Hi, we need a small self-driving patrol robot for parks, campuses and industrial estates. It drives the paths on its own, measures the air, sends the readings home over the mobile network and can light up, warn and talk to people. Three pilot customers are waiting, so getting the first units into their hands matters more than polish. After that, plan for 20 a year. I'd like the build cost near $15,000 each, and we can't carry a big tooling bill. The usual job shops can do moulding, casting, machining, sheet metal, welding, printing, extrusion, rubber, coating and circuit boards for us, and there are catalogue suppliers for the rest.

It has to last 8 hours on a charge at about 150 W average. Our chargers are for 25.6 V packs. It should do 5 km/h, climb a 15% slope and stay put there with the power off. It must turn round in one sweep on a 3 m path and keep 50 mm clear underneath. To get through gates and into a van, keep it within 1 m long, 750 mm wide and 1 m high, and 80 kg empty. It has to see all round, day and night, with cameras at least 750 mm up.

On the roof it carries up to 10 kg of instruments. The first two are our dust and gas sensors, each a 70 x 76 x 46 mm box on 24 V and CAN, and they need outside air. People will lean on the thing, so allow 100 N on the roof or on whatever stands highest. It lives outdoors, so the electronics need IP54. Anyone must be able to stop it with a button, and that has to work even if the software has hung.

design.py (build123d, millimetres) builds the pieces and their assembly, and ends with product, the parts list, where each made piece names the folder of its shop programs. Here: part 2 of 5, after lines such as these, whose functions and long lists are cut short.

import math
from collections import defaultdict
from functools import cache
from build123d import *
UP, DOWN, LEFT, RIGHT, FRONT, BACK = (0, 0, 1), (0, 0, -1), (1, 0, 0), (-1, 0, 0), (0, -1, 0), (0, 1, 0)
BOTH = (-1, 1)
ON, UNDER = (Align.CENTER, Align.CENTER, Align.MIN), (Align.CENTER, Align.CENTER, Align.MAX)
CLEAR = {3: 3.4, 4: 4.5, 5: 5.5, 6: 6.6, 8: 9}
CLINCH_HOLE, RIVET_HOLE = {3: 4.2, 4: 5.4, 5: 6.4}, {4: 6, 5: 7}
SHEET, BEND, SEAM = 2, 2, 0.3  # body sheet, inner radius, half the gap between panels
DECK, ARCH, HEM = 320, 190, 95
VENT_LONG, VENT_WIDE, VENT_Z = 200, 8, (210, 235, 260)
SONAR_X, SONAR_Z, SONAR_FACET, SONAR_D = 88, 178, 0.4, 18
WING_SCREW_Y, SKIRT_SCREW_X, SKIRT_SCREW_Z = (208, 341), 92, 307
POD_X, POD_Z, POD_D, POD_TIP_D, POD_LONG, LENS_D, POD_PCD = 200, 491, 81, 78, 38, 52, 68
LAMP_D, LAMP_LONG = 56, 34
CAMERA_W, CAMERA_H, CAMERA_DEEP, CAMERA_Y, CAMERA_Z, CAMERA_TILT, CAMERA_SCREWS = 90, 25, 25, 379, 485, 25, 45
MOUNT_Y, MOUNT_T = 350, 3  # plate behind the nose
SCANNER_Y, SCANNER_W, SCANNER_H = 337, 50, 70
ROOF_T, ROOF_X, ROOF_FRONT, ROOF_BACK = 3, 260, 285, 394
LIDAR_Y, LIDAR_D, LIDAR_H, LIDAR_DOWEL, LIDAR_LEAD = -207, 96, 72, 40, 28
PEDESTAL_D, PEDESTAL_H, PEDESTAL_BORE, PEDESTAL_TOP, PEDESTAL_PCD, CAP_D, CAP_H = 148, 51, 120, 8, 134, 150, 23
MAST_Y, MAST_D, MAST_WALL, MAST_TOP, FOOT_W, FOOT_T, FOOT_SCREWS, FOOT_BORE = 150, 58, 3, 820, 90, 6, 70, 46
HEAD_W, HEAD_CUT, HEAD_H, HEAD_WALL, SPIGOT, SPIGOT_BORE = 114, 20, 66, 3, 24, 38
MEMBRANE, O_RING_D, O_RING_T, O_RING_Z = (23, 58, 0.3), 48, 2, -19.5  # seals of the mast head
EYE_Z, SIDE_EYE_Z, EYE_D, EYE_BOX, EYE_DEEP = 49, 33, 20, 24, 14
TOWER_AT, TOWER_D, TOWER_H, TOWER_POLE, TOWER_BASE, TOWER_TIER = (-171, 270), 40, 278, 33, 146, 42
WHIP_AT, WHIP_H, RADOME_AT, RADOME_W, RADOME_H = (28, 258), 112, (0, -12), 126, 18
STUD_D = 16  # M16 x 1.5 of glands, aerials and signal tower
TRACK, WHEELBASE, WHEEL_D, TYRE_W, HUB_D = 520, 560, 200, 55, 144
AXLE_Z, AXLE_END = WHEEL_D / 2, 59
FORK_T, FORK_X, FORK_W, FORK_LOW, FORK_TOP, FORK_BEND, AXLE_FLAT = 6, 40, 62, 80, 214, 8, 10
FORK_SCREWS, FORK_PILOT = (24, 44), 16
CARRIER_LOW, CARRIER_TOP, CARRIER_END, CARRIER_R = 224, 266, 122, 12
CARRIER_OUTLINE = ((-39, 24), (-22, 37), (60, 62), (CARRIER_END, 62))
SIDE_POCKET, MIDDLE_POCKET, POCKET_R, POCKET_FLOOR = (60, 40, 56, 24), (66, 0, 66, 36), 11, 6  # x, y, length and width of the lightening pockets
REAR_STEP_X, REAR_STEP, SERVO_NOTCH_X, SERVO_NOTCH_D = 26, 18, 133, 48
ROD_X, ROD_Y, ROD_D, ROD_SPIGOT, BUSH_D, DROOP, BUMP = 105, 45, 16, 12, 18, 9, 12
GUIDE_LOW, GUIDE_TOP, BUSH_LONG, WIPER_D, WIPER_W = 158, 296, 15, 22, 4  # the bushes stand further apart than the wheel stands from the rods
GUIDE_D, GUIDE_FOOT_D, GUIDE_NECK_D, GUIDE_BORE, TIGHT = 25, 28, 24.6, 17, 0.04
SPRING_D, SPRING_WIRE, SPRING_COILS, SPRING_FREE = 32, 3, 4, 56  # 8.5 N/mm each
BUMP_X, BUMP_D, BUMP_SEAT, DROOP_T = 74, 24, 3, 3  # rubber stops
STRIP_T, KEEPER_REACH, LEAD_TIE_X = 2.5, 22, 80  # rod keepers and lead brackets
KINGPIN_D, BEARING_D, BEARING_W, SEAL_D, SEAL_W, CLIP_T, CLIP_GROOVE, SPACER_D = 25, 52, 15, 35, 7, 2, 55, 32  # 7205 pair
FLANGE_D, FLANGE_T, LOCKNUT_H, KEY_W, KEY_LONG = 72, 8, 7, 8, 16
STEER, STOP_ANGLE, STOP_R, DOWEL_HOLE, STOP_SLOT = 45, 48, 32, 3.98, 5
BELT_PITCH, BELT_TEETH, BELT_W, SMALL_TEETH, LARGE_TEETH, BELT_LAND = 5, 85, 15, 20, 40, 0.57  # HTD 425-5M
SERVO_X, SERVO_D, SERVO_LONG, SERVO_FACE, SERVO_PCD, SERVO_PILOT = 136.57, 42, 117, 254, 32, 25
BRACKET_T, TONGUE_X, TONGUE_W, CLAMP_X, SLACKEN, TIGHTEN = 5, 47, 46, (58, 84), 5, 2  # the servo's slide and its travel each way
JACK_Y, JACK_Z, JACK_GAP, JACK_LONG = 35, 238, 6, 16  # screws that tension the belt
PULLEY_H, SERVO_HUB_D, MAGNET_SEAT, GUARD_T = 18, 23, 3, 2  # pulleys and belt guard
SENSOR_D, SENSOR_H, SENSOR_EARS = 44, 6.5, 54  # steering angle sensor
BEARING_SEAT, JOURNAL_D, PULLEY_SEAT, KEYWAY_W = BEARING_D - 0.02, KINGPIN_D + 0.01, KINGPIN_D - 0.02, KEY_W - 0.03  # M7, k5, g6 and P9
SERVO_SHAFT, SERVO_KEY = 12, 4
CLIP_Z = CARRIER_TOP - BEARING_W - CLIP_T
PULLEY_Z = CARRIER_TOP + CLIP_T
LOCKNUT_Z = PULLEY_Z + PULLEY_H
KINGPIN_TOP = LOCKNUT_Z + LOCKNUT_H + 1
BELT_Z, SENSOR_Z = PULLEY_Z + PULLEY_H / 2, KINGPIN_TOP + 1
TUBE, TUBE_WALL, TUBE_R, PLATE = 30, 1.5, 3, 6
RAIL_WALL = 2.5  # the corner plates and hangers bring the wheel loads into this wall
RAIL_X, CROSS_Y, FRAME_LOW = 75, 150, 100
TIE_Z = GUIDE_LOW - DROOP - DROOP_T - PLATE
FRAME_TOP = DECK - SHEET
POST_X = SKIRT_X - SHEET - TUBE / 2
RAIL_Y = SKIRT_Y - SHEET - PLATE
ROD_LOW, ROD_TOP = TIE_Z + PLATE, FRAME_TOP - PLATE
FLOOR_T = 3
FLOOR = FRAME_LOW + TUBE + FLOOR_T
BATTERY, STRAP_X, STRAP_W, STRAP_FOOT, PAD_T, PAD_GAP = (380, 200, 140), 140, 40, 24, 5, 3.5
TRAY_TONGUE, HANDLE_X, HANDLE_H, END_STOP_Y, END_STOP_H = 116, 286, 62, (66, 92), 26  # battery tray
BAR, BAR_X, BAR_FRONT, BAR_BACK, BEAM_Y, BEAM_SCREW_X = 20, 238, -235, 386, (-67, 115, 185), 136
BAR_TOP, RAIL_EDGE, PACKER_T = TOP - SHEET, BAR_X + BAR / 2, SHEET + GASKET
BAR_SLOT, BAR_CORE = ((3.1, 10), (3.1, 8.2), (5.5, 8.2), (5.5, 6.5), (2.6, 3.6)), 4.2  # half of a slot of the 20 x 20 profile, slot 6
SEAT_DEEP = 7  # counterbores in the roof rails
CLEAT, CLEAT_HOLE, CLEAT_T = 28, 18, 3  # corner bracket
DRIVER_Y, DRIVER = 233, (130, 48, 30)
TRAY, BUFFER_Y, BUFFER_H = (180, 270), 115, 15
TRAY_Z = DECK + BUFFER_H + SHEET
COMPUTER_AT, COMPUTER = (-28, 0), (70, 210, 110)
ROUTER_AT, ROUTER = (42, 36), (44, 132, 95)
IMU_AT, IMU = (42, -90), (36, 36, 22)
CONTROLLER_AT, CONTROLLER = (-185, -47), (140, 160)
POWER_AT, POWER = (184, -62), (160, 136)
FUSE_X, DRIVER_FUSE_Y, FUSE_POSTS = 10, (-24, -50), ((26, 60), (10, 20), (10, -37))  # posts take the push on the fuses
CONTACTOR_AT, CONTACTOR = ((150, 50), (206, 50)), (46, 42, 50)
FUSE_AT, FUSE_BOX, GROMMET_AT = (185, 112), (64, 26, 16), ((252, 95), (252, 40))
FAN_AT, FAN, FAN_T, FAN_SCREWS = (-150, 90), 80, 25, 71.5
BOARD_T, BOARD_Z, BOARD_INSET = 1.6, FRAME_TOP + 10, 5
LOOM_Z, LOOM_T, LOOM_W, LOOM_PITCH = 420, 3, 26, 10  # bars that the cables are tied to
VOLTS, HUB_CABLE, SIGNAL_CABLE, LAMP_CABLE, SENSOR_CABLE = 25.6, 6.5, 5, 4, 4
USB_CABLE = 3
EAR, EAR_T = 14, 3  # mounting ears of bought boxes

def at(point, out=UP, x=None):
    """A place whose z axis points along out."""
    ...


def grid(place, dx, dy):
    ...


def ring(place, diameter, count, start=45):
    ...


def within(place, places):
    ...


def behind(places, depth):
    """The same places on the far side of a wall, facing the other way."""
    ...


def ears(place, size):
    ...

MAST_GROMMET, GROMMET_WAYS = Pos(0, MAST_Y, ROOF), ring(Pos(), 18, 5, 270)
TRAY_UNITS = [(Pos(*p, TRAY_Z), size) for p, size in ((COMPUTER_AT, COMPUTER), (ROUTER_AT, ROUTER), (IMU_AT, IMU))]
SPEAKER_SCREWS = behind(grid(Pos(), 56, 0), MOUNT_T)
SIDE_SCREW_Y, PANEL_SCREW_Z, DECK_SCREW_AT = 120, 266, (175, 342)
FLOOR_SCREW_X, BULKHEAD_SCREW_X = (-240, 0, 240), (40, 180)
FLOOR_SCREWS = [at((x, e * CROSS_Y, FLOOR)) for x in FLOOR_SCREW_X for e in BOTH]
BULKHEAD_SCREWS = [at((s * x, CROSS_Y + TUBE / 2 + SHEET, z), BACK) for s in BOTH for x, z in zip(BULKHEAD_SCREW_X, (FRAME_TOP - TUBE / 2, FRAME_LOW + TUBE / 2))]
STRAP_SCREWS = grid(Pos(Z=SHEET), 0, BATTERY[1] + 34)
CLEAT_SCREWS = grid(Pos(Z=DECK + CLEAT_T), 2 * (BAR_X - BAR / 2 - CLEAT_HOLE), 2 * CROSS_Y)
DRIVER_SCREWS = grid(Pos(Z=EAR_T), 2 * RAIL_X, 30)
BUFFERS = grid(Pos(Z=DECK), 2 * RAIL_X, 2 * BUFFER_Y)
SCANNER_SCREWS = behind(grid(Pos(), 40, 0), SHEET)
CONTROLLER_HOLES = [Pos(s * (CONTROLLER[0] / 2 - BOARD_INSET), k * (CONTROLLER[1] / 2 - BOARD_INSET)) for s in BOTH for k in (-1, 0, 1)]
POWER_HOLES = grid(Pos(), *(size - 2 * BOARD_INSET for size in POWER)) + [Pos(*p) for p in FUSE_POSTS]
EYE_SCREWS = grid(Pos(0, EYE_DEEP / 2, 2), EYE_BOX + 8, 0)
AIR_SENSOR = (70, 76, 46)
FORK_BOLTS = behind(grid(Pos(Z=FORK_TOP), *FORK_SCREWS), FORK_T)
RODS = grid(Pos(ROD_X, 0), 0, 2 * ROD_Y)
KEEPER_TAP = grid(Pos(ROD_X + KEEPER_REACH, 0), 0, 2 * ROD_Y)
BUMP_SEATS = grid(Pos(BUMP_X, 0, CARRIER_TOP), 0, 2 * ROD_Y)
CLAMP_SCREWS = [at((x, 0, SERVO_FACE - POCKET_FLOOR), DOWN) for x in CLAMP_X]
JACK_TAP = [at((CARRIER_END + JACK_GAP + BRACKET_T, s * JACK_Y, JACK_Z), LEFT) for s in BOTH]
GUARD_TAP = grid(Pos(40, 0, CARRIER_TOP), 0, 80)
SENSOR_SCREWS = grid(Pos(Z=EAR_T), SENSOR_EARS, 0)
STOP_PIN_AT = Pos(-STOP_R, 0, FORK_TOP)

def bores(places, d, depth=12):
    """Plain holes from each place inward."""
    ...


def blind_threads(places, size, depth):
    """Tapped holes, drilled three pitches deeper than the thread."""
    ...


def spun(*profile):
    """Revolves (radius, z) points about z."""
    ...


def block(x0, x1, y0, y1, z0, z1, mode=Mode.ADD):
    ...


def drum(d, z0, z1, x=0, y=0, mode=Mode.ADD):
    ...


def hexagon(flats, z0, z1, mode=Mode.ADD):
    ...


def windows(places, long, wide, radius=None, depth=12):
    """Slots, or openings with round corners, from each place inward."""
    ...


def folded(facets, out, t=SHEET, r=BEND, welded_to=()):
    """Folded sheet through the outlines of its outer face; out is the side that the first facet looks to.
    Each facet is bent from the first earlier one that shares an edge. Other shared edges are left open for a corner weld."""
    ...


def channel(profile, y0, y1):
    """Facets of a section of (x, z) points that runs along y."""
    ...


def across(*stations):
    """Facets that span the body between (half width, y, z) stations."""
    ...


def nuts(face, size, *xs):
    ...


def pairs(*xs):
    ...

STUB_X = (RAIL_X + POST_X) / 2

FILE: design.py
TUBES = {
    "Frame rail": (2 * RAIL_Y, nuts(UP, 5, *pairs(DECK_SCREW_AT[1])) + nuts(UP, 4, *pairs(BUFFER_Y, *[DRIVER_Y + p.position.Y for p in DRIVER_SCREWS[:2]]))),
    "Cross tie": (2 * RAIL_X - TUBE, nuts(BACK, 5, *pairs(BULKHEAD_SCREW_X[0]))),
    "Cross stub": (POST_X - RAIL_X - TUBE, nuts(UP, 5, CLEAT_SCREWS[-1].position.X - STUB_X)),
    "Frame post": (FRAME_TOP - FRAME_LOW, nuts(UP, 5, PANEL_SCREW_Z - (FRAME_TOP + FRAME_LOW) / 2)),
    "Side tube": (2 * CROSS_Y - TUBE, nuts(UP, 5, *pairs(SIDE_SCREW_Y))),
    "Floor tube": (2 * POST_X - TUBE, nuts(UP, 5, *FLOOR_SCREW_X) + nuts(BACK, 5, *pairs(BULKHEAD_SCREW_X[1]))),
    "Hanger": (FRAME_TOP - TUBE - ROD_LOW, [])}
WALLS = {**dict.fromkeys(TUBES, TUBE_WALL), "Frame rail": RAIL_WALL}
VENT_HOLE = at((0, 0, TUBE / 2))  # lets the air out of a hanger that is welded shut


@cache
def make_frame_tube(name):
    (long, holes), wall = TUBES[name], WALLS[name]
    with BuildPart() as tube:
        with BuildSketch(Plane.YZ):
            RectangleRounded(TUBE, TUBE, TUBE_R)
            RectangleRounded(TUBE - 2 * wall, TUBE - 2 * wall, TUBE_R - wall, mode=Mode.SUBTRACT)
        extrude(amount=long / 2, both=True)
        for place, size in holes:
            bores([place], RIVET_HOLE[size], wall + 1)
            with Locations(place):
                Cone(RIVET_HOLE[size] / 2, RIVET_HOLE[size] / 2 + 1, 1, align=UNDER, mode=Mode.SUBTRACT)
        if not holes:
            bores([VENT_HOLE], 3, wall + 1)
    return tube.part


CORNER_TAP = grid(Pos(TRACK / 2 - DECK_SCREW_AT[0], 0), 0, 2 * DECK_SCREW_AT[1] - WHEELBASE)


@cache
def make_corner_plate():
    with BuildPart() as plate:
        block(BUMP_X - 14, TRACK / 2 - RAIL_X - TUBE / 2, -72, 72, -PLATE, 0)
        fillet(plate.edges().filter_by(Axis.Z).group_by(Axis.X)[0], 20)
        windows([Pos(ROD_X + 9, 0)], 84, 52, 12)
        bores(RODS, ROD_SPIGOT)  # H7, reamed in line with the tie plate after welding
        bores(CORNER_TAP, 5)
    return plate.part


TIE_ENDS = [Rot(Z=a) * Pos(-TRACK / 2, 0, PLATE) for a in (0, 180)]
TIE_BORES, TIE_TAP = ([p for end in TIE_ENDS for p in within(end, places)] for places in (RODS, KEEPER_TAP))


@cache
def make_tie_plate():
    x, y = TRACK / 2 - ROD_X + GUIDE_FOOT_D / 2, ROD_Y + GUIDE_FOOT_D / 2
    with BuildPart() as plate:
        with BuildSketch() as outline:
            Rectangle(2 * x, 2 * y)
            with Locations(*[(s * TRACK / 2, 0) for s in BOTH]):
                SlotOverall(2 * SERVO_X + SERVO_D + 12, 2 * ROD_Y - GUIDE_FOOT_D, mode=Mode.SUBTRACT)  # the servo slides in here
            fillet(outline.vertices().filter_by(lambda v: abs(v.X) > x - 1), GUIDE_FOOT_D / 2 - 1)
            with PolarLocations(y, 2, 90):
                Trapezoid(240, y - TUBE / 2 - 3, 30, rotation=90, align=(Align.CENTER, Align.MIN), mode=Mode.SUBTRACT)  # waist
        extrude(amount=PLATE)
        bores(TIE_BORES, ROD_D)  # H7
        bores(TIE_TAP, 6)
    return plate.part


BUMPER_TAP = grid(Pos(0, SKIRT_SCREW_Z - FRAME_TOP + TUBE / 2), 2 * SKIRT_SCREW_X, 0)


@cache
def make_bumper_bar():
    with BuildPart() as bar:
        with BuildSketch():
            RectangleRounded(2 * SKIRT_SCREW_X + 40, TUBE, TUBE_R)
        extrude(amount=-PLATE)
        bores(BUMPER_TAP, 5)
    return bar.part


PACK = Pos(Z=FLOOR + SHEET)
STRAPS = grid(PACK, 2 * STRAP_X, 0)
STRAP_STUDS = [p * Pos(Z=-2 * SHEET) for s in STRAPS for p in within(s, STRAP_SCREWS)]
TRAY_SCREWS, TRAY_PEGS = grid(PACK * Pos(HANDLE_X - 26, 0), 0, 80), grid(Pos(-BATTERY[0] / 2 - 20, 0, FLOOR), 0, 80)


@cache
def make_floor_pan():
    with BuildPart() as floor:
        with BuildSketch(Plane.XY.offset(FLOOR)):
            RectangleRounded(2 * POST_X - TUBE - 2, 2 * CROSS_Y + TUBE - 2, 5)
        extrude(amount=-FLOOR_T)
        bores(FLOOR_SCREWS, 6)
        bores(TRAY_SCREWS + TRAY_PEGS, CLINCH_HOLE[5])
    return floor.part


@cache
def make_bulkhead():
    y = CROSS_Y + TUBE / 2
    with BuildPart() as wall:
        block(-POST_X - 12, POST_X + 12, y, y + SHEET, FRAME_LOW, FRAME_TOP - 1)
        for x in pairs(RAIL_X):
            block(x - TUBE / 2 - 5, x + TUBE / 2 + 5, y, y + SHEET, FRAME_TOP - TUBE - 2, FRAME_TOP, Mode.SUBTRACT)
        bores(BULKHEAD_SCREWS, 6)
        windows([at((0, y + SHEET, z), BACK) for z in VENT_Z], 100, 5)
    return wall.part


@cache
def make_battery_tray():
    x, y, tongue = BATTERY[0] / 2 + 0.5 + SHEET, BATTERY[1] / 2 + STRAP_FOOT + 2, TRAY_TONGUE / 2
    far = TRAY_PEGS[0].position.X - 12
    half = [(far, tongue), (-x, tongue), (-x, y), (x, y), (x, tongue), (HANDLE_X, tongue)]
    base = [(a, b, FLOOR) for a, b in half] + [(a, -b, FLOOR) for a, b in half[::-1]]
    stops = [facet for s in BOTH for e in BOTH for facet in channel([(s * x, FLOOR), (s * x, FLOOR + END_STOP_H)], *[e * b for b in END_STOP_Y])]
    with BuildPart() as tray:  # draws out to the left with the pack strapped between its end stops
        folded([base, *stops, *channel([(HANDLE_X, FLOOR), (HANDLE_X, FLOOR + HANDLE_H)], -tongue, tongue)], DOWN)
        fillet(tray.edges().filter_by(Axis.X).group_by(Axis.Z)[-1], 10)
        windows([at((HANDLE_X, 0, FLOOR + HANDLE_H / 2), LEFT)], 92, 30)  # handhold
        windows([Pos(far, p.position.Y, FLOOR + SHEET) for p in TRAY_PEGS], 33, 7.6)  # these slide under the shoulder screws
        bores(TRAY_SCREWS, 6)
        bores(behind(STRAP_STUDS, 0), 5)
    return tray.part


@cache
def make_battery_strap():
    y, z = BATTERY[1] / 2 + 0.5, BATTERY[2] + PAD_GAP
    with BuildPart() as strap:
        folded(across(*[(STRAP_W / 2, a, b) for a, b in ((-y - STRAP_FOOT, 0), (-y, 0), (-y, z), (y, z), (y, 0), (y + STRAP_FOOT, 0))]), DOWN)
        bores(STRAP_SCREWS, 6)
    return strap.part


@cache
def make_battery_pad():
    with BuildPart() as pad:
        Box(STRAP_W, BATTERY[1] - 12, PAD_T, align=ON)
    return pad.part


# Upper frame of 20 mm slotted profile
UPRIGHT_LONG = BAR_TOP - BAR - DECK
CLEAT_NUT = at((-BAR / 2, 0, CLEAT_HOLE), RIGHT)
LOOM_NUT = at((-BAR / 2, 0, LOOM_Z - 18 - DECK), RIGHT)
LOOM_SCREWS = [Rot(Z=a) * Pos(BAR_X, 0, DECK) * LOOM_NUT * Pos(Z=LOOM_T) for a in (0, 180)]
RAIL_BORES = {s: [at((s * BAR / 2, y, -BAR / 2), (s, 0, 0)) for y in BEAM_Y] + [Pos(0, y) for y in pairs(CROSS_Y)] for s in BOTH}
BEAM_LONG = 2 * BAR_X - BAR
BEAM_ENDS = [at((s * BEAM_LONG / 2, 0, -BAR / 2), (s, 0, 0)) for s in BOTH]
BAR_SIDE = [(BAR / 2, BAR / 2), *BAR_SLOT, *[(-x, y) for x, y in BAR_SLOT[::-1]]]
BAR_OUTLINE = [tuple(Vector(p).rotate(Axis.Z, a))[:2] for a in (0, 90, 180, 270) for p in BAR_SIDE]


def slotted_bar(start, long):
    with BuildSketch(Plane(start)) as section:
        Polygon(*BAR_OUTLINE, align=None)
        Circle(BAR_CORE / 2, mode=Mode.SUBTRACT)
    extrude(section.sketch, long)


@cache
def make_upright():
    with BuildPart() as bar:
        slotted_bar(Pos(), UPRIGHT_LONG)
        bores([Pos(Z=UPRIGHT_LONG)], 5, 15)
    return bar.part


@cache
def make_loom_bar():
    x = BEAM_LONG / 2
    with BuildPart() as bar:
        folded(channel([(-x, LOOM_Z - 26), (-x, LOOM_Z), (x, LOOM_Z), (x, LOOM_Z - 26)], -LOOM_W / 2, LOOM_W / 2), RIGHT, LOOM_T, LOOM_T + 1)
        windows([at(((k + 0.5) * LOOM_PITCH, 0, LOOM_Z), UP, BACK) for k in range(-21, 21)], 14, 4.5)  # for cable ties
        bores(LOOM_SCREWS, CLEAR[4])
    return bar.part


@cache
def make_roof_rail(side):
    with BuildPart() as bar:
        slotted_bar(at((0, BAR_FRONT, -BAR / 2), BACK), BAR_BACK - BAR_FRONT)
        bores(RAIL_BORES[side], CLEAR[5], BAR)
        bores(RAIL_BORES[side], 10, SEAT_DEEP)  # the screw heads sit on the core
    return bar.part


@cache
def make_roof_beam():
    with BuildPart() as bar:
        slotted_bar(BEAM_ENDS[1], -BEAM_LONG)
        bores(BEAM_ENDS, 5, 15)
    return bar.part


@cache
def make_beam_packer():
    with BuildPart() as strip:
        with BuildSketch():
            RectangleRounded(2 * BEAM_SCREW_X + BAR, BAR, 3)
            with Locations(*[(x, 0) for x in pairs(FOOT_SCREWS / 2, BEAM_SCREW_X)]):
                Circle(3, mode=Mode.SUBTRACT)
        extrude(amount=PACKER_T)
    return strip.part


@cache
def make_electronics_tray():
    with BuildPart() as tray:
        folded(channel([(-TRAY[0] / 2, TRAY_Z + 14), (-TRAY[0] / 2, TRAY_Z - SHEET), (TRAY[0] / 2, TRAY_Z - SHEET), (TRAY[0] / 2, TRAY_Z + 14)], -TRAY[1] / 2, TRAY[1] / 2), RIGHT)
        bores([p * Pos(Z=TRAY_Z - DECK) for p in BUFFERS], CLEAR[4])
        bores([p for unit in TRAY_UNITS for p in ears(*unit)], CLINCH_HOLE[4])
    return tray.part


STUD_SPAN = 26  # between a contactor's studs
LINK_LONG = CONTACTOR_AT[1][0] - CONTACTOR_AT[0][0] - STUD_SPAN


@cache
def make_contactor_link():
    with BuildPart() as link:
        with BuildSketch():
            SlotCenterToCenter(LINK_LONG, 16)
        extrude(amount=SHEET)
        bores(grid(Pos(Z=SHEET), LINK_LONG, 0), CLEAR[5])
    return link.part


@cache
def make_air_filter():
    with BuildPart() as pad:  # open-cell foam
        Cylinder(FAN / 2 + 2, 6, align=UNDER)
    return pad.part


# Wheel modules
@cache
def make_fork_half():
    with BuildPart() as fork:  # the U is too deep for the brake: two halves, welded along the crown
        folded(channel([(FORK_X, FORK_LOW), (FORK_X, FORK_TOP), (0, FORK_TOP)], -FORK_W / 2, FORK_W / 2), LEFT, FORK_T, FORK_BEND)
        fillet(fork.edges().filter_by(Axis.X).group_by(Axis.Z)[0], 25)
        windows([at((FORK_X, 0, FORK_LOW), LEFT, UP)], 2 * (AXLE_Z - FORK_LOW + 6), AXLE_FLAT + 0.2, 2)  # slot for the axle's flats
        bores(FORK_BOLTS, CLEAR[6])
        bores([Pos(Z=FORK_TOP)], FORK_PILOT + 0.3)
    return fork.part


@cache
def make_lead_bracket():
    under, side = AXLE_Z - HUB_CABLE / 2, (15, 25)
    with BuildPart() as bracket:  # a tab washer whose arm carries the hub's lead
        folded(channel([(FORK_X, AXLE_Z + 12), (FORK_X, under - STRIP_T), (LEAD_TIE_X - 8, under - STRIP_T)], *side), RIGHT, STRIP_T, STRIP_T)
        block(FORK_X, FORK_X + STRIP_T, 0, side[1], AXLE_Z + 2, AXLE_Z + 12)
        with Locations(at((FORK_X, 0, AXLE_Z), LEFT)):
            Cylinder(12, STRIP_T, align=ON)
        with BuildSketch(Plane.XY.offset(under)):
            with Locations((LEAD_TIE_X, 0)):
                Polygon((-14, side[1]), (-14, -6), (-4, -6), (-4, -4), (4, -4), (4, -6), (7, -6), (7, 6), (4, 6), (4, 4), (-4, 4), (-4, side[1]), align=None)  # the tie lies in the neck
        extrude(amount=-STRIP_T)
        with BuildSketch(Plane(at((FORK_X, 0, AXLE_Z), LEFT))):
            Circle(6.2)
            Rectangle(AXLE_FLAT + 0.3, 14, mode=Mode.INTERSECT)
        extrude(amount=STRIP_T, mode=Mode.SUBTRACT)
    return bracket.part


def carrier_outline():
    with BuildSketch(Plane.XY.offset(CARRIER_LOW)) as outline:
        Polygon(*[(x, -y) for x, y in CARRIER_OUTLINE], *CARRIER_OUTLINE[::-1], align=None)
        fillet(outline.vertices(), CARRIER_R)
    return outline.sketch


CARRIER_H = CARRIER_TOP - CARRIER_LOW
SLIDEWAY_X, SLIDEWAY_W = TONGUE_X - SLACKEN - 1, TONGUE_W + 0.4
CLAMP_SLOTS = [p * Pos((TIGHTEN - SLACKEN) / 2, 0) for p in CLAMP_SCREWS]


def carrier_pockets(steered):
    """Middle, length, width and depth of each, from below; their floors keep fingers and grit off the belt."""
    middle = (SERVO_FACE if steered else CARRIER_TOP) - CARRIER_LOW
    return [((x, s * y), long, wide, high - POCKET_FLOOR) for (x, y, long, wide), s, high in ((SIDE_POCKET, -1, CARRIER_H), (SIDE_POCKET, 1, CARRIER_H), (MIDDLE_POCKET, 1, middle))]


def carrier_block(bore, steered):
    extrude(carrier_outline(), CARRIER_H)
    for place, d in ((Pos(), bore), *[(rod, GUIDE_D) for rod in RODS]):
        bores([place * Pos(Z=CARRIER_TOP)], d, CARRIER_H)
        with Locations(place * Pos(Z=CARRIER_LOW), *behind([place], -CARRIER_TOP)):
            Cone(d / 2 + 0.5, d / 2, 0.5, align=ON, mode=Mode.SUBTRACT)  # lead-in
    for spot, long, wide, deep in carrier_pockets(steered):
        windows([at((*spot, CARRIER_LOW), DOWN)], long, wide, POCKET_R, deep)
    drum(SERVO_NOTCH_D, CARRIER_LOW, CARRIER_TOP, SERVO_NOTCH_X, mode=Mode.SUBTRACT)
    bores(BUMP_SEATS, BUMP_D + 0.2, BUMP_SEAT)


@cache
def make_front_carrier():
    with BuildPart() as carrier:
        carrier_block(BEARING_SEAT, True)
        drum(CLIP_GROOVE, CLIP_Z, CLIP_Z + CLIP_T + 0.15, mode=Mode.SUBTRACT)  # DIN 472 groove
        with BuildSketch(Plane.XY.offset(CARRIER_LOW)):
            with BuildLine(mode=Mode.PRIVATE) as path:
                CenterArc((0, 0), STOP_R, 180 - STOP_ANGLE, 2 * STOP_ANGLE)
            SlotArc(path.edges()[0], STOP_SLOT)
        extrude(amount=STOP_SLOT + 2, mode=Mode.SUBTRACT)
        windows([Pos(CARRIER_END, 0, CARRIER_TOP)], 2 * (CARRIER_END - SLIDEWAY_X), SLIDEWAY_W, POCKET_R, CARRIER_TOP - SERVO_FACE)  # slideway of the servo bracket
        windows(CLAMP_SLOTS, CLEAR[5] + SLACKEN + TIGHTEN, CLEAR[5], depth=POCKET_FLOOR)
        bores(GUARD_TAP, 4, POCKET_FLOOR)
    return carrier.part


CARRIER_TAPS = [p * Pos(Z=FORK_TOP - FORK_T - CARRIER_LOW) for p in FORK_BOLTS]


@cache
def make_rear_carrier():
    with BuildPart() as carrier:
        carrier_block(FORK_PILOT, False)
        block(-CARRIER_END, REAR_STEP_X, -CARRIER_END, CARRIER_END, CARRIER_TOP - REAR_STEP, CARRIER_TOP, Mode.SUBTRACT)
        blind_threads(CARRIER_TAPS, 6, 16)
    return carrier.part


FLANGE_TOP = FORK_TOP + FLANGE_T
PILOT_R = FORK_PILOT / 2 - 0.05
KINGPIN_FOOT = [(PILOT_R - 0.5, FORK_TOP - 5), (PILOT_R, FORK_TOP - 4.5), (PILOT_R, FORK_TOP), (FLANGE_D / 2 - 0.5, FORK_TOP), (FLANGE_D / 2, FORK_TOP + 0.5)]
KINGPIN_SHANK = [(KINGPIN_D / 2 - 1.2, KINGPIN_TOP), (PULLEY_SEAT / 2, KINGPIN_TOP - 1.2), (PULLEY_SEAT / 2, CLIP_Z + 1), (JOURNAL_D / 2, CLIP_Z),  # the upper inner ring slides
                 (JOURNAL_D / 2, CLIP_Z - BEARING_W), (SEAL_D / 2 - 1.5, CLIP_Z - BEARING_W),
                 (SEAL_D / 2, CLIP_Z - BEARING_W - 3), (SEAL_D / 2, FLANGE_TOP), (FLANGE_D / 2 - 0.5, FLANGE_TOP), (FLANGE_D / 2, FLANGE_TOP - 0.5)]
RELIEF_D, RELIEF_W = 22.6, 3  # thread relief under the M25 x 1.5
KEY_Z = PULLEY_Z + KEY_LONG / 2 + 0.5


@cache
def make_kingpin():
    with BuildPart() as pin:
        spun((0, FORK_TOP - 5), *KINGPIN_FOOT, *KINGPIN_SHANK[::-1], (0, KINGPIN_TOP))
        with BuildSketch(Plane.XY.offset(LOCKNUT_Z + 1)):
            Circle(KINGPIN_D)
            Circle(RELIEF_D / 2, mode=Mode.SUBTRACT)
        extrude(amount=-RELIEF_W, mode=Mode.SUBTRACT)
        windows([at((KINGPIN_D / 2, 0, KEY_Z), LEFT, UP)], KEY_LONG, KEYWAY_W, depth=4)  # DIN 6885 keyway
        bores(FORK_BOLTS, 6, FORK_T + FLANGE_T)
        bores([STOP_PIN_AT * Pos(Z=FLANGE_T)], DOWEL_HOLE)
        bores([Pos(Z=KINGPIN_TOP)], 6.1, MAGNET_SEAT)
    return pin.part


@cache
def make_fork_spacer():
    with BuildPart() as spacer:
        spun((0, FORK_TOP - 5), *KINGPIN_FOOT, *[(r, FORK_TOP + CARRIER_LOW - z) for r, z in KINGPIN_FOOT[::-1]], (0, CARRIER_LOW + 5))
        bores(FORK_BOLTS, CLEAR[6], 20)
    return spacer.part


ROD_LONG, ROD_PLAY, PULLER_DEEP = ROD_TOP - TIE_Z, 0.07, 10  # hard chrome takes up 0.04 of the play
ROD_R, ROD_SPIGOT_R, ROD_END = (ROD_D - ROD_PLAY) / 2, (ROD_SPIGOT - ROD_PLAY) / 2, ROD_LONG + PLATE - 0.5
ROD_HEAD = [(ROD_SPIGOT_R - 0.6, ROD_END), (ROD_SPIGOT_R, ROD_END - 0.6), (ROD_SPIGOT_R, ROD_LONG), (ROD_R - 0.6, ROD_LONG), (ROD_R, ROD_LONG - 2)]
ROD_FOOT = [(ROD_R - 0.5, 0), (ROD_R, 0.5)]


@cache
def make_guide_rod():
    with BuildPart() as rod:  # pushed up through the tie plate into the corner plate
        spun((0, 0), *ROD_FOOT, *ROD_HEAD[::-1], (0, ROD_END))
        blind_threads([Rot(X=180)], 6, PULLER_DEEP)  # draws it out again, so a module comes off with the deck on
    return rod.part


@cache
def make_rod_keeper():
    with BuildPart() as keeper:
        with BuildSketch():
            with Locations((-KEEPER_REACH / 2, 0)):
                SlotCenterToCenter(KEEPER_REACH, ROD_D + 2)
        extrude(amount=-STRIP_T)
        bores([Pos()], CLEAR[6])
    return keeper.part


GUIDE_LONG, GUIDE_SHOULDER = GUIDE_TOP - GUIDE_LOW, CARRIER_LOW - GUIDE_LOW
BUSH_Z = WIPER_W + 0.5

GUIDE_SEAT = [(WIPER_D / 2 + 0.2, 0), (WIPER_D / 2, 0.5), (WIPER_D / 2, WIPER_W), (BUSH_D / 2 + 0.2, WIPER_W), (BUSH_D / 2, BUSH_Z),
              (BUSH_D / 2, BUSH_Z + BUSH_LONG + 0.5), (GUIDE_BORE / 2, BUSH_Z + BUSH_LONG + 1)]  # H7
GUIDE_FOOT = [(GUIDE_FOOT_D / 2 - 0.3, 0), (GUIDE_FOOT_D / 2, 0.3), (GUIDE_FOOT_D / 2, GUIDE_SHOULDER)]
GUIDE_HEAD = [(GUIDE_NECK_D / 2, GUIDE_LONG), (GUIDE_NECK_D / 2, GUIDE_SHOULDER + CARRIER_H), ((GUIDE_D + TIGHT) / 2, GUIDE_SHOULDER + CARRIER_H - 1), ((GUIDE_D + TIGHT) / 2, GUIDE_SHOULDER)]


@cache
def make_guide_tube():
    with BuildPart() as tube:  # packed with grease between its bushes
        spun(*GUIDE_FOOT, *GUIDE_HEAD[::-1], *[(r, GUIDE_LONG - z) for r, z in GUIDE_SEAT], *GUIDE_SEAT[::-1])
    return tube.part


@cache
def make_sleeve(outside, bore, long):
    """A plain ring on z = 0: rubber stops, coil springs, washers and bearing rings."""
    with BuildPart() as sleeve:
        with BuildSketch():
            Circle(outside / 2)
            Circle(bore / 2, mode=Mode.SUBTRACT)
        extrude(amount=long)
    return sleeve.part


BUMP_STOP_LONG = ROD_TOP - BUMP - CARRIER_TOP + BUMP_SEAT


@cache
def make_bump_stop():
    with BuildPart() as stop:
        Cylinder(BUMP_D / 2, BUMP_STOP_LONG, align=ON)
    return stop.part


def make_droop_stop():
    return make_sleeve(GUIDE_FOOT_D, ROD_D + 0.5, DROOP_T)


def make_bearing_spacer(thick=CLIP_T):
    return make_sleeve(SPACER_D, KINGPIN_D + 0.3, thick)  # ground to the circlip's thickness, so the pair keeps its own preload


def make_coil_spring():
    return make_sleeve(SPRING_D, SPRING_D - 2 * SPRING_WIRE, ROD_TOP - CARRIER_TOP)


SERVO, BRACKET_TOP = Pos(SERVO_X, 0, SERVO_FACE), SERVO_FACE + BRACKET_T
SERVO_SCREWS = ring(SERVO * Pos(Z=BRACKET_T), SERVO_PCD, 4)
CLAMP_TAP = [Pos(x, 0, BRACKET_TOP) for x in CLAMP_X]
GUARD_LOW, TIE_BAR = BRACKET_TOP + 0.5, 50


@cache
def make_servo_bracket(drilled=True):
    ear, end, half = CARRIER_END + JACK_GAP, SERVO_X + 24, JACK_Y + 7
    with BuildPart() as bracket:  # slides in the carrier: jack screws in its ears tension the belt, two screws from below clamp it
        for s in BOTH:
            folded(channel([(end - 10, BRACKET_TOP), (ear, BRACKET_TOP), (ear, JACK_Z - 9)], s * (2 * JACK_Y - half), s * half), UP, BRACKET_T, BRACKET_T)
        with BuildSketch(Plane.XY.offset(SERVO_FACE)) as outline:
            with Locations(((TONGUE_X + end) / 2, 0)):
                RectangleRounded(end - TONGUE_X, TONGUE_W, POCKET_R)
            with Locations((end, 0)):
                Rectangle(end - ear - 3 * BRACKET_T, 2 * half, align=(Align.MAX, Align.CENTER))
            fillet(outline.vertices().group_by(Axis.X)[-1], 8)
        extrude(amount=BRACKET_T)
        bores([SERVO * Pos(Z=BRACKET_T)], SERVO_PILOT + 0.2)
        if drilled:
            bores(SERVO_SCREWS, 4.3)
            bores(CLAMP_TAP + JACK_TAP, 5, BRACKET_T)
    return bracket.part


def belt_outline(grow):
    """Round both pulleys, clear of the belt and of the small pulley's flanges at the end of its slide."""
    large, small, far = 34.5 + grow, 20.5 + grow, SERVO_X + TIGHTEN
    lean = math.asin((large - small) / far)
    (ax, ay), (bx, by) = ((x + r * math.sin(lean), r * math.cos(lean)) for x, r in ((0, large), (far, small)))
    with BuildSketch(Plane.XY.offset(GUARD_LOW)) as outline:
        with BuildLine():
            ThreePointArc((ax, ay), (-large, 0), (ax, -ay))
            Line((ax, -ay), (bx, -by))
            ThreePointArc((bx, -by), (far + small, 0), (bx, by))
            Line((bx, by), (ax, ay))
        make_face()
    return outline.sketch


@cache
def make_belt_guard():
    ceiling = LOCKNUT_Z + 3.5
    with BuildPart() as guard:
        extrude(belt_outline(GUARD_T), ceiling + GUARD_T - GUARD_LOW)
        with BuildSketch(Plane.XY.offset(CARRIER_TOP)):
            with Locations((GUARD_TAP[1].position.X, 0)):
                SlotCenterToCenter(2 * GUARD_TAP[1].position.Y, 16, rotation=90)
        extrude(amount=GUARD_T)
        extrude(belt_outline(0), ceiling - GUARD_LOW, mode=Mode.SUBTRACT)
        block(-40, CARRIER_END + 0.5, -40, 40, GUARD_LOW, CARRIER_TOP, Mode.SUBTRACT)
        drum(SENSOR_D, ceiling, SENSOR_Z)  # the angle sensor shuts this collar
        with BuildSketch(Plane.XY.offset(SENSOR_Z)):
            SlotCenterToCenter(SENSOR_EARS, 9)
        extrude(amount=-7.5)
        for s in BOTH:
            block(-3, 3, s * (SENSOR_D / 2 + 2), s * TIE_BAR, ceiling + 1, SENSOR_Z + (SENSOR_H - SENSOR_CABLE) / 2)  # its lead is tied to one of these bars
        drum(SENSOR_D - 2 * GUARD_T, LOCKNUT_Z, SENSOR_Z, mode=Mode.SUBTRACT)
        bores([p * Pos(Z=GUARD_T) for p in GUARD_TAP], CLEAR[4])
        bores(within(Pos(Z=SENSOR_Z), SENSOR_SCREWS), 4)  # for M3 inserts
    return guard.part


# Boards
def board(size, holes, d):
    with BuildSketch() as outline:
        RectangleRounded(*size, 2)
    extrude(outline.sketch, BOARD_T)
    bores(within(Pos(Z=BOARD_T), holes), d)


@cache
def make_controller_board():
    with BuildPart() as pcb:
        board(CONTROLLER, CONTROLLER_HOLES, 3.2)
    return pcb.part


@cache
def make_power_board():
    with BuildPart() as pcb:
        board(POWER, POWER_HOLES, 3.2)
        bores([Pos(FUSE_X, y, BOARD_T) for y in DRIVER_FUSE_Y], 2.4)  # pegs of the large fuse holders
    return pcb.part


# Standard parts
@cache
def make_screw(standard, size, long):
    key = {3: 2, 4: 2.5, 5: 3, 6: 4}.get(size, 4)
    with BuildPart() as screw:
        drum(size, 0, -long)
        chamfer(screw.edges().group_by(Axis.Z)[0], 0.1 * size)
        if standard == "ISO7380":
            r, high = {6: 5.25}.get(size, 0.95 * size), 0.55 * size
            with BuildSketch(Plane.XZ):
                with BuildLine():
                    Polyline((0.39 * size, high), (0, high), (0, 0), (r, 0), (r, 0.15 * high))
                    RadiusArc((r, 0.15 * high), (0.39 * size, high), -1.2 * size)
                make_face()
            revolve(axis=Axis.Z)
        elif standard == "ISO10642":
            high = 0
            Cone(size / 2, 1.12 * size, 0.62 * size, align=UNDER)
        else:
            high = size
            drum(1.5 * size + 1, 0, high)
        hexagon(key, high - 0.4 * size, high, Mode.SUBTRACT)
    return screw.part


@cache
def make_set_screw():
    with BuildPart() as screw:
        drum(4, 0, -5)
        hexagon(2, -2.3, 0, Mode.SUBTRACT)
    return screw.part


@cache
def make_nut(size, flats, high):
    with BuildPart() as nut:
        hexagon(flats, 0, high)
        with BuildSketch(Plane.XZ):
            Polygon((size / 2, 0), (flats / 2, 0), (0.6 * flats, 0.06 * flats), (0.6 * flats, high - 0.06 * flats), (flats / 2, high), (size / 2, high), align=None)
        revolve(axis=Axis.Z, mode=Mode.INTERSECT)
    return nut.part


@cache
def make_axle_nut():
    with BuildPart() as nut:
        add(make_nut(12, 18, 10.8))
        spun((6, 10.8), (8.45, 10.8), (8.45, 13.2), (7.2, 14.4), (6, 14.4))  # holds the nylon ring
    return nut.part


@cache
def make_clinch_nut(size):
    outside, high = {3: (6.3, 1.5), 4: (7.9, 2), 5: (8.7, 2)}[size]
    with BuildPart() as nut:
        spun((size / 2, -0.9), (CLINCH_HOLE[size] / 2, -0.9), (CLINCH_HOLE[size] / 2, 0), (outside / 2, 0), (outside / 2, high), (size / 2, high))
    return nut.part


@cache
def make_rivet_nut(size):
    r, neck = RIVET_HOLE[size] / 2, size / 2 + 0.3
    with BuildPart() as nut:
        spun((neck, 0), (r + 1, 0), (r, -1), (r, -size - 5), (size / 2, -size - 5), (size / 2, -4), (neck, -4))
    return nut.part


@cache
def make_slot_nut(size):
    half = ((2.9, -0.8), (2.9, -1.8), (5, -1.8), (5, -3.6), (3.4, -5.2))
    with BuildPart() as nut:
        with BuildSketch(Plane.YZ):
            Polygon(*half, *[(-y, z) for y, z in half[::-1]], align=None)
        extrude(amount=5, both=True)
        bores([Pos()], size)
    return nut.part


@cache
def make_insert(size, long):
    with BuildPart() as insert:
        spun((size / 2, 0), (size / 2, -long), (size / 2 + 0.5, -long), (size / 2 + 0.5, 0))
    return insert.part


@cache
def make_pin(d, long):
    with BuildPart() as pin:
        drum(d, 0, long)
        chamfer(pin.edges().filter_by(GeomType.CIRCLE), 0.4 if long > d else 0.1)
    return pin.part


@cache
def make_shoulder_screw():
    with BuildPart() as screw:
        spun((0, -7), (2.5, -7), (2.5, 0), (3.5, 0), (3.5, 2.5), (5.5, 2.5), (5.5, 4.7), (5, 5.2), (0, 5.2))
        block(-6, 6, -0.6, 0.6, 3.9, 5.2, Mode.SUBTRACT)
    return screw.part


@cache
def make_clinch_stud():
    with BuildPart() as stud:  # its ribbed head is pressed flush into the sheet
        drum(5, 0, 12)
        drum(5.2, 0, 1.5)
        chamfer(stud.edges().group_by(Axis.Z)[-1], 0.5)
    return stud.part


@cache
def make_corner_bracket():
    with BuildPart() as cleat:
        with BuildSketch(Plane.XZ):
            Polygon((0, 0), (0, CLEAT), (-CLEAT_T, CLEAT), (-CLEAT, CLEAT_T), (-CLEAT, 0), align=None)
        extrude(amount=BAR / 2, both=True)
        block(-CLEAT, -CLEAT_T, -7.5, 7.5, CLEAT_T, CLEAT, Mode.SUBTRACT)
        bores([at((-CLEAT_HOLE, 0, CLEAT_T)), at((-CLEAT_T, 0, CLEAT_HOLE), RIGHT)], CLEAR[5])
    return cleat.part


@cache
def make_gland(cable, stud=STUD_D):
    r = stud / 2
    with BuildPart() as gland:
        hexagon(stud + 3, 0, 4)
        spun((0, -8), (r, -8), (r, 6), (r + 1.5, 6), (r + 1.5, 16), (r - 1.5, 20), (0, 20))
        drum(cable, -8, 20, mode=Mode.SUBTRACT)
        drum(stud - 5.5, -8, 8, mode=Mode.SUBTRACT)
    return gland.part


SOCKET_BACK = 9


@cache
def make_panel_socket(stud, barrel, high):
    with BuildPart() as socket:
        hexagon(stud + 4, 0, 4)
        drum(stud, -SOCKET_BACK, 0)
        drum(barrel, 4, high)
    return socket.part


@cache
def make_mast_grommet():
    r = SPIGOT_BORE / 2
    with BuildPart() as grommet:  # slit to each hole, so that leads go in with their plugs on
        spun((0, -ROOF_T - 4), (r + 3, -ROOF_T - 4), (r + 3, -ROOF_T), (r, -ROOF_T), (r, 0), (r + 2, 0), (r - 1, 4), (0, 4))
        bores(within(Pos(Z=4), GROMMET_WAYS), USB_CABLE)
    return grommet.part


@cache
def make_o_ring():
    with BuildPart() as seal:
        Torus((O_RING_D + O_RING_T) / 2, O_RING_T / 2)
    return seal.part


@cache
def make_grommet():
    with BuildPart() as grommet:
        spun((9.5, -4.5), (15.5, -4.5), (15.5, -SHEET), (12.5, -SHEET), (12.5, 0), (15.5, 0), (15.5, 2.5), (9.5, 2.5))
    return grommet.part


CLIP_REACH = 10  # from a P-clip's screw to its loop


@cache
def make_p_clip(cable):
    with BuildPart() as clip:
        block(-5, CLIP_REACH, -5, 5, 0, 2)
        with Locations(at((CLIP_REACH, 0, cable / 2 + 1.2), BACK)):
            Cylinder(cable / 2 + 1.1, 10)
            Cylinder(cable / 2, 10, mode=Mode.SUBTRACT)
        drum(4.3, 0, 2, mode=Mode.SUBTRACT)
    return clip.part


@cache
def make_buffer():
    with BuildPart() as buffer:
        drum(15, 0, BUFFER_H)
        drum(4, 0, -10)
        drum(4, BUFFER_H - 5, BUFFER_H, mode=Mode.SUBTRACT)
    return buffer.part


# Hub motor: its axle lies along z
@cache
def make_hub_stator():
    inner = FORK_X - FORK_T
    with BuildPart() as stator:
        drum(12, -AXLE_END, AXLE_END)
        for s in BOTH:
            block(s * AXLE_FLAT / 2, s * AXLE_FLAT, -8, 8, -60, 60, Mode.SUBTRACT)
        drum(15, -inner, inner)
        drum(42, -10, 10)
        drum(96, -2, 2)
        with BuildSketch():
            Circle(61)
            Circle(43, mode=Mode.SUBTRACT)
            with PolarLocations(56, 18):
                Rectangle(14, 3, mode=Mode.SUBTRACT)
        extrude(amount=11, both=True)
        hexagon(5, -AXLE_END, 6 - AXLE_END, Mode.SUBTRACT)  # a quarter turn of a key here holds the brake off
    return stator.part


@cache
def make_hub_rotor():
    half = [(HUB_D / 2, 25), (HUB_D / 2 - 10, 25), (HUB_D / 2 - 13, 27), (27, 29), (24, 32), (8, 32), (8, 30), (17.5, 30), (17.5, 19), (21, 19), (21, 25), (HUB_D / 2 - 14, 23.5), (66, 21), (66, 11), (62, 11)]
    with BuildPart() as rotor:
        spun(*half, *[(r, -z) for r, z in half[::-1]])
        for side in (Pos(Z=25), Rot(X=180) * Pos(Z=25)):
            with Locations(*ring(side, HUB_D - 10, 6)):
                Cylinder(3, 1.5, align=ON)  # cover screws
    return rotor.part


@cache
def make_tyre():
    with BuildPart() as tyre:
        with BuildSketch(Plane.XZ) as section:
            with Locations(((HUB_D + WHEEL_D) / 4, 0)):
                Rectangle((WHEEL_D - HUB_D) / 2, TYRE_W)
            fillet(section.vertices().group_by(Axis.X)[-1], 17)
            with Locations(*[(WHEEL_D / 2, s * 8) for s in BOTH]):
                Rectangle(4, 2.5, mode=Mode.SUBTRACT)  # tread grooves
        revolve(axis=Axis.Z)
    return tyre.part


@cache
def make_parking_brake():
    with BuildPart() as brake:
        spun((7.5, 10), (40, 10), (40, 12), (55, 12), (55, 23), (23, 23), (23, 17), (7.5, 17))
    return brake.part


# Steering
WRAPPED_BUSH_BORE = 16  # shaft diameter
WRAPPED_BUSH_OD = 18  # housing bore
WRAPPED_BUSH_L = 15  # length
WRAPPED_BUSH_WALL = 1.0  # wall thickness
WRAPPED_BUSH_CH = 0.6  # length of the 20 degree lead-in outside


@cache
def make_guide_bush():
    lead = WRAPPED_BUSH_CH * math.tan(math.radians(20))
    with BuildPart() as bush:
        Cylinder(WRAPPED_BUSH_OD / 2, WRAPPED_BUSH_L, align=(Align.CENTER, Align.CENTER, Align.MIN))
        chamfer(bush.edges().filter_by(GeomType.CIRCLE), WRAPPED_BUSH_CH, lead, reference=bush.faces().filter_by(GeomType.CYLINDER)[0])
        Cylinder(WRAPPED_BUSH_BORE / 2, 3 * WRAPPED_BUSH_L, mode=Mode.SUBTRACT)
        chamfer(bush.edges().filter_by(GeomType.CIRCLE).filter_by(lambda e: abs(e.radius - WRAPPED_BUSH_BORE / 2) < 0.01), 0.2 * WRAPPED_BUSH_WALL)
        with Locations((0, -WRAPPED_BUSH_OD / 2, 0)):
            Box(0.1 + 0.008 * WRAPPED_BUSH_OD, WRAPPED_BUSH_OD, 3 * WRAPPED_BUSH_L, mode=Mode.SUBTRACT)  # the joint
    return bush.part


@cache
def make_rod_wiper():
    r, outside = ROD_D / 2 - 0.1, WIPER_D / 2 + 0.05
    with BuildPart() as wiper:
        spun((r, 0), (r + 1.5, -1), (outside - 0.8, -1), (outside - 0.8, 0), (outside, 0), (outside, -WIPER_W), (r + 0.8, -WIPER_W), (r + 0.8, -2), (r, -0.6))
    return wiper.part


@cache
def make_angle_sensor():
    with BuildPart() as sensor:
        drum(SENSOR_D, 0, SENSOR_H)
        with BuildSketch():
            SlotCenterToCenter(SENSOR_EARS, 9)
        extrude(amount=EAR_T)
        bores(SENSOR_SCREWS, CLEAR[3])
    return sensor.part


@cache
def make_circlip():
    with BuildPart() as clip:
        with BuildSketch():
            Circle(CLIP_GROOVE / 2)
            with Locations((0.8, 0)):
                Circle(CLIP_GROOVE / 2 - 4, mode=Mode.SUBTRACT)
            with Locations(*[(22.5, s * 7) for s in BOTH]):
                Circle(3.2)
                Circle(1.25, mode=Mode.SUBTRACT)
            with Locations((25, 0)):
                Rectangle(10, 8, mode=Mode.SUBTRACT)
        extrude(amount=CLIP_T)
    return clip.part


@cache
def make_shaft_seal():
    r, outside = SEAL_D / 2, BEARING_D / 2 + 0.1
    with BuildPart() as seal:
        spun((r, 0), (outside, 0), (outside, SEAL_W - 0.6), (outside - 0.6, SEAL_W), (outside - 2.2, SEAL_W), (outside - 2.2, 2), (r + 2.4, 2), (r + 2.4, 6.5), (r + 1.5, 6.5), (r, 5), (r + 1.2, 1.6), (r, 0.6))
    return seal.part


@cache
def make_locknut():
    with BuildPart() as nut:
        spun((KINGPIN_D / 2, 0), (16, 0), (19, 2), (19, LOCKNUT_H), (KINGPIN_D / 2, LOCKNUT_H))
        with PolarLocations(19, 4):
            Box(4, 5, LOCKNUT_H, align=ON, mode=Mode.SUBTRACT)
    return nut.part


@cache
def make_key():
    with BuildPart() as key:
        with BuildSketch():
            SlotOverall(KEY_LONG, KEY_W)
        extrude(amount=7)
    return key.part


def pitch_radius(teeth):
    return teeth * BELT_PITCH / (2 * math.pi)


def toothed(teeth, z0, z1, start):
    r = pitch_radius(teeth) - BELT_LAND
    with BuildSketch(Plane.XY.offset(z0)) as outline:
        Circle(r)
        with PolarLocations(r, teeth, start):
            SlotOverall(4.4, 3.2, mode=Mode.SUBTRACT)
    extrude(outline.sketch, z1 - z0)


@cache
def make_kingpin_pulley():
    with BuildPart() as pulley:
        toothed(LARGE_TEETH, 0, PULLEY_H, 0)
        drum(KINGPIN_D, 0, PULLEY_H, mode=Mode.SUBTRACT)
        block(0, KINGPIN_D / 2 + 3.3, -KEY_W / 2, KEY_W / 2, 0, PULLEY_H, Mode.SUBTRACT)
    return pulley.part


HUB_TAP = at((SERVO_HUB_D / 2, 0, 4), LEFT)


@cache
def make_servo_pulley():
    with BuildPart() as pulley:
        toothed(SMALL_TEETH, 9.5, 26.5, 180 / SMALL_TEETH)
        drum(SERVO_HUB_D, 0, 8)
        for z in (8, 26.5):
            drum(36, z, z + 1.5)
        drum(SERVO_SHAFT, 0, 28, mode=Mode.SUBTRACT)
        block(0, SERVO_SHAFT / 2 + 1.8, -SERVO_KEY / 2, SERVO_KEY / 2, 0, 28, Mode.SUBTRACT)
        bores([HUB_TAP], 4, 4)
    return pulley.part


@cache
def make_belt():
    large, small = pitch_radius(LARGE_TEETH), pitch_radius(SMALL_TEETH)
    lean = math.asin((large - small) / SERVO_X)
    wrap, run = large * (math.pi / 2 + lean), SERVO_X * math.cos(lean)

    def spot(s, inside):
        """The point s along the pitch line from the far side of the large pulley, moved inward."""
        angle = math.pi - min(s, wrap) / large - max(s - wrap - run, 0) / small
        share = min(max(s - wrap, 0), run) / run
        r = large + (small - large) * share - inside
        return SERVO_X * share + r * math.cos(angle), r * math.sin(angle)

    with BuildPart() as belt:
        with BuildSketch():
            for inside, mode in ((-1.2, Mode.ADD), (BELT_LAND, Mode.SUBTRACT)):
                (ax, ay), (bx, by) = spot(wrap, inside), spot(wrap + run, inside)
                with BuildLine():
                    ThreePointArc((ax, ay), (inside - large, 0), (ax, -ay))
                    Line((ax, -ay), (bx, -by))
                    ThreePointArc((bx, -by), (SERVO_X + small - inside, 0), (bx, by))
                    Line((bx, by), (ax, ay))
                make_face(mode=mode)
            teeth = [spot(k * BELT_PITCH, BELT_LAND + 0.6) for k in range(BELT_TEETH // 2 + 1)]
            with Locations(*teeth, *[(x, -y) for x, y in teeth[1:]]):
                Circle(1.4)
        extrude(amount=BELT_W / 2, both=True)
    return belt.part


@cache
def make_servo():
    with BuildPart() as servo:
        drum(SERVO_D, 0, -50)
        drum(SERVO_D - 1, -50, 14 - SERVO_LONG)
        drum(SERVO_D, 14 - SERVO_LONG, -SERVO_LONG)  # sealed end cap
        drum(SERVO_PILOT, 0, 2.5)
        bores(ring(Pos(), SERVO_PCD, 4), 4, 8)
        bores([Pos(Z=2.5)], SERVO_SHAFT + 0.1, 10.5)
    return servo.part


@cache
def make_servo_shaft():
    with BuildPart() as shaft:
        drum(SERVO_SHAFT, -8, 30)
        chamfer(shaft.edges().group_by(Axis.Z)[-1], 0.4)
        block(0, SERVO_SHAFT / 2 + 1.5, -SERVO_KEY / 2, SERVO_KEY / 2, 5, 25)  # DIN 6885 key, sold with it
    return shaft.part


# Sensors, lamps and switches
@cache
def make_lidar_base():
    with BuildPart() as base:
        drum(LIDAR_D, 0, CAP_H)
        bores([Rot(X=180)], 6.35, 10)
        bores(grid(Rot(X=180), 2 * LIDAR_DOWEL, 0), 4.1, 6)
    return base.part


@cache
def make_lidar_window():
    with BuildPart() as window:
        drum(LIDAR_D - 1, CAP_H, LIDAR_H - 3)
    return window.part


@cache
def make_lidar_top():
    with BuildPart() as top:
        drum(LIDAR_D, LIDAR_H - 3, LIDAR_H)
        fillet(top.edges().group_by(Axis.Z)[-1], 1.5)
    return top.part


@cache
def make_scanner():
    with BuildPart() as scanner:
        Box(SCANNER_W, SCANNER_W, SCANNER_H / 2, align=ON)
        fillet(scanner.edges().filter_by(Axis.Z), 4)
        spun((0, SCANNER_H / 2), (21, SCANNER_H / 2), (23, SCANNER_H - 9), (24, SCANNER_H - 9), (24, SCANNER_H - 1), (23, SCANNER_H), (0, SCANNER_H))
        bores(SCANNER_SCREWS, 3, SHEET + 7)
    return scanner.part


@cache
def make_depth_camera():
    with BuildPart() as camera:
        with BuildSketch():
            SlotOverall(CAMERA_W, CAMERA_H)
        extrude(amount=-CAMERA_DEEP)
        windows([Pos()], CAMERA_W - 4, CAMERA_H - 4, depth=2)
        bores(behind(grid(Pos(), CAMERA_SCREWS, 0), CAMERA_DEEP), 3, 4)
    return camera.part


@cache
def make_camera_glass():
    with BuildPart() as glass:
        with BuildSketch():
            SlotOverall(CAMERA_W - 4, CAMERA_H - 4)
        extrude(amount=-2)
        bores([Pos(x, 0) for x in (-31, -10, 19, 32)], 9, 0.6)  # imagers and projector
    return glass.part


@cache
def make_headlamp():
    with BuildPart() as lamp:
        drum(LAMP_D, 0, LAMP_LONG)
        drum(LENS_D - 0.6, LAMP_LONG, POD_LONG - 1.5)
        fillet(lamp.edges().group_by(Axis.Z)[-1], 1)
    return lamp.part


@cache
def make_speaker():
    with BuildPart() as speaker:
        Box(70, 30, 17, align=ON)
        windows([Pos(Z=17)], 50, 22, depth=2)
        bores(SPEAKER_SCREWS, 3, MOUNT_T + 7)
    return speaker.part


@cache
def make_sonar():
    with BuildPart() as sonar:
        spun((0, -18), (SONAR_D / 2, -18), (SONAR_D / 2, 0), (11.5, 0), (10.5, 2), (8, 2), (7.5, 1), (0, 1))
    return sonar.part


@cache
def make_mast_camera(lens):
    with BuildPart() as camera:
        block(-EYE_BOX / 2, EYE_BOX / 2, 0.5, EYE_DEEP, 0, EYE_BOX)
        block(-EYE_BOX / 2 - 8, EYE_BOX / 2 + 8, 3, EYE_DEEP - 3, 0, 2)
        front = at((0, 0.5, EYE_BOX / 2), FRONT)
        with Locations(front):
            Cylinder(lens / 2, HEAD_WALL + 0.5, align=ON)
        bores([front * Pos(Z=HEAD_WALL + 0.5)], 0.6 * lens, 1)
        bores(EYE_SCREWS, CLEAR[3])
    return camera.part


@cache
def make_microphone_array():
    with BuildPart() as array:
        drum(52, 0, 5)
        drum(70, 5, 14)
        fillet(array.edges().group_by(Axis.Z)[-1], 4)
        bores(ring(Pos(Z=14), 46, 4), 3, 1)
        bores(grid(Rot(X=180), 36, 0), 3, 7)
    return array.part


@cache
def make_tower_base():
    with BuildPart() as base:
        drum(TOWER_POLE, 0, TOWER_BASE)
        drum(STUD_D, 0, -12)
    return base.part


@cache
def make_tower_lens():
    with BuildPart() as lens:
        for z in range(TOWER_BASE, TOWER_H, TOWER_TIER):  # three tiers and a cap
            drum(TOWER_D, z, min(z + TOWER_TIER - 1, TOWER_H))
        drum(TOWER_D - 2, TOWER_BASE, TOWER_H)
        fillet(lens.edges().group_by(Axis.Z)[-1], 2)
    return lens.part


@cache
def make_whip_aerial():
    with BuildPart() as whip:
        spun((0, -12), (STUD_D / 2, -12), (STUD_D / 2, 0), (11, 0), (11, 8), (7, 16), (6, WHIP_H - 3), (4, WHIP_H), (0, WHIP_H))
    return whip.part


@cache
def make_satellite_aerial():
    with BuildPart() as radome:
        for z, size in ((4, RADOME_W), (RADOME_H, RADOME_W - 30)):
            with BuildSketch(Plane.XY.offset(z)):
                RectangleRounded(size, size, 8)
        loft()
        Box(RADOME_W - 12, RADOME_W - 12, 4, align=ON)
        drum(STUD_D, 0, -12)
    return radome.part


@cache
def make_stop_collar():
    with BuildPart() as collar:
        spun((0, -12), (11, -12), (11, 0), (20, 0), (20, 5), (17, 8), (0, 8))
    return collar.part


@cache
def make_stop_head():
    with BuildPart() as head:
        spun((0, 8), (12, 8), (12, 11), (19, 11), (19, 16), (17, 29), (14, 31), (0, 31))
        with Locations((0, 0, 18)), PolarLocations(19.5, 12):
            Cylinder(2.2, 14, align=ON, mode=Mode.SUBTRACT)  # grip for the twist release
    return head.part


@cache
def make_stop_contacts():
    with BuildPart() as contacts:
        block(-15, 15, -15, 15, -18, -12)
        for s in BOTH:
            block(s * 0.2, s * 10, -20, 20, -40, -18)
    return contacts.part


@cache
def make_isolator():
    with BuildPart() as switch:
        block(-24, 24, -24, 24, -SHEET - 30, -SHEET)
        drum(22, -SHEET, 12)
        block(-10, 10, -3, 3, 12, 30)
    return switch.part


@cache
def make_brake_key():
    with BuildPart() as switch:
        spun((0, -45), (11, -45), (11, 0), (15, 0), (15, 9), (10, 10), (10, 20), (0, 20))
        block(-1, 1, -4, 4, 14, 20, Mode.SUBTRACT)
    return switch.part


@cache
def make_charge_socket():
    with BuildPart() as socket:
        drum(22, -24, 0)
        drum(32, 0, 4)
        drum(29, 4, 10)
        block(-7, 7, -20, -12, 0, 9)
    return socket.part


@cache
def make_fan():
    with BuildPart() as fan:
        Box(FAN, FAN, FAN_T, align=ON)
        fillet(fan.edges().filter_by(Axis.Z), 4)
        drum(FAN - 4, 0, FAN_T, mode=Mode.SUBTRACT)
        drum(32, 0, FAN_T - 2)
        with PolarLocations(26, 4):
            Box(26, 3, 2, align=ON)
        with Locations((0, 0, 13)), PolarLocations(25, 7):
            Box(23, 19, 1, rotation=(50, 0, 0))
        bores(grid(Pos(Z=FAN_T), FAN_SCREWS, FAN_SCREWS), CLEAR[4], FAN_T)
    return fan.part


# Bought boxes. A socket is (x, y, plug), on the top face.
SOCKET_SIZE = {"RJ45": (17, 16), "USB-A": (17, 9), "SMA": (8, 8), "pluggable 5.08 2": (13, 10), "pluggable 3.81 3": (14, 9), "Mini-Fit 2x5": (24, 12), "XT60": (16, 8), "JST XH 3": (11, 7), "JST XH 4": (13, 7)}
COMPUTER_PORTS = {
    "lidar": (-16, -88, "RJ45"), "scanner": (16, -88, "RJ45"), "depth": (-16, -58, "USB-A"), "imu": (16, -58, "USB-A"),
    "audio": (-16, -30, "pluggable 3.81 3"), "supply": (16, -30, "pluggable 5.08 2"), "can": (-16, 0, "JST XH 3"), "router": (16, 0, "RJ45"),
    **{f"usb {k + 1}": (0, 36 + 14 * k, "USB-A") for k in range(5)}}
ROUTER_PORTS = {"supply": (0, -50, "pluggable 5.08 2"), "satellite": (0, -20, "SMA"), "lan": (0, 22, "RJ45"), "mobile": (0, 54, "SMA")}
DRIVER_PORTS = {"right": (-30, 0, "Mini-Fit 2x5"), "left": (30, 0, "Mini-Fit 2x5"), "supply": (55, 0, "XT60"), "can": (-55, 0, "JST XH 4")}
SOCKET_H = 2


def sockets(ports, z):
    for x, y, plug in ports.values():
        with Locations((x, y, z)):
            Box(*SOCKET_SIZE[plug], SOCKET_H, align=ON)


def eared_box(size):
    with BuildSketch() as outline:
        RectangleRounded(*size[:2], 3)
    extrude(outline.sketch, size[2])
    Box(size[0] - 8, size[1] + 2 * EAR, EAR_T, align=ON)
    bores(ears(Pos(), size), CLEAR[4])


@cache
def make_computer():
    with BuildPart() as computer:
        eared_box(COMPUTER)
        with Locations((-COMPUTER[0] / 2, 0, 10)), GridLocations(0, 12, 1, 16):
            Box(12, 7, COMPUTER[2], align=ON, mode=Mode.SUBTRACT)  # cooling fins
        sockets(COMPUTER_PORTS, COMPUTER[2])
    return computer.part


@cache
def make_router():
    with BuildPart() as router:
        eared_box(ROUTER)
        sockets(ROUTER_PORTS, ROUTER[2])
    return router.part


@cache
def make_inertial_unit():
    with BuildPart() as unit:
        eared_box(IMU)
    return unit.part


@cache
def make_air_sensor():
    with BuildPart() as sensor:
        eared_box(AIR_SENSOR)
        bores([at((0, e * AIR_SENSOR[1] / 2, 28), (0, e, 0)) for e in BOTH], 22, 6)  # inlet and outlet of its pump
    return sensor.part


@cache
def make_wheel_driver():
    with BuildPart() as driver:
        Box(*DRIVER, align=ON)
        Box(2 * RAIL_X + EAR, DRIVER[1], EAR_T, align=ON)
        bores(DRIVER_SCREWS, CLEAR[4])
        sockets(DRIVER_PORTS, DRIVER[2])
    return driver.part


@cache
def make_contactor():
    with BuildPart() as contactor:
        eared_box(CONTACTOR)
        for s in BOTH:
            drum(5, CONTACTOR[2], CONTACTOR[2] + 10, s * STUD_SPAN / 2)
    return contactor.part


@cache
def make_fuse_holder():
    with BuildPart() as holder:
        Box(*FUSE_BOX, align=ON)
        Box(FUSE_BOX[0] + 2 * EAR, FUSE_BOX[1] - 8, EAR_T, align=ON)
        block(-8, 8, -6, 6, FUSE_BOX[2], FUSE_BOX[2] + 7)
        bores(grid(Pos(Z=EAR_T), FUSE_BOX[0] + EAR, 0), CLEAR[4])
    return holder.part


PACK_PORTS = {key: at((BATTERY[0] / 2 + 14, y, 50), UP, BACK) for key, y in (("charge", -40), ("data", -8), ("power", 34))}
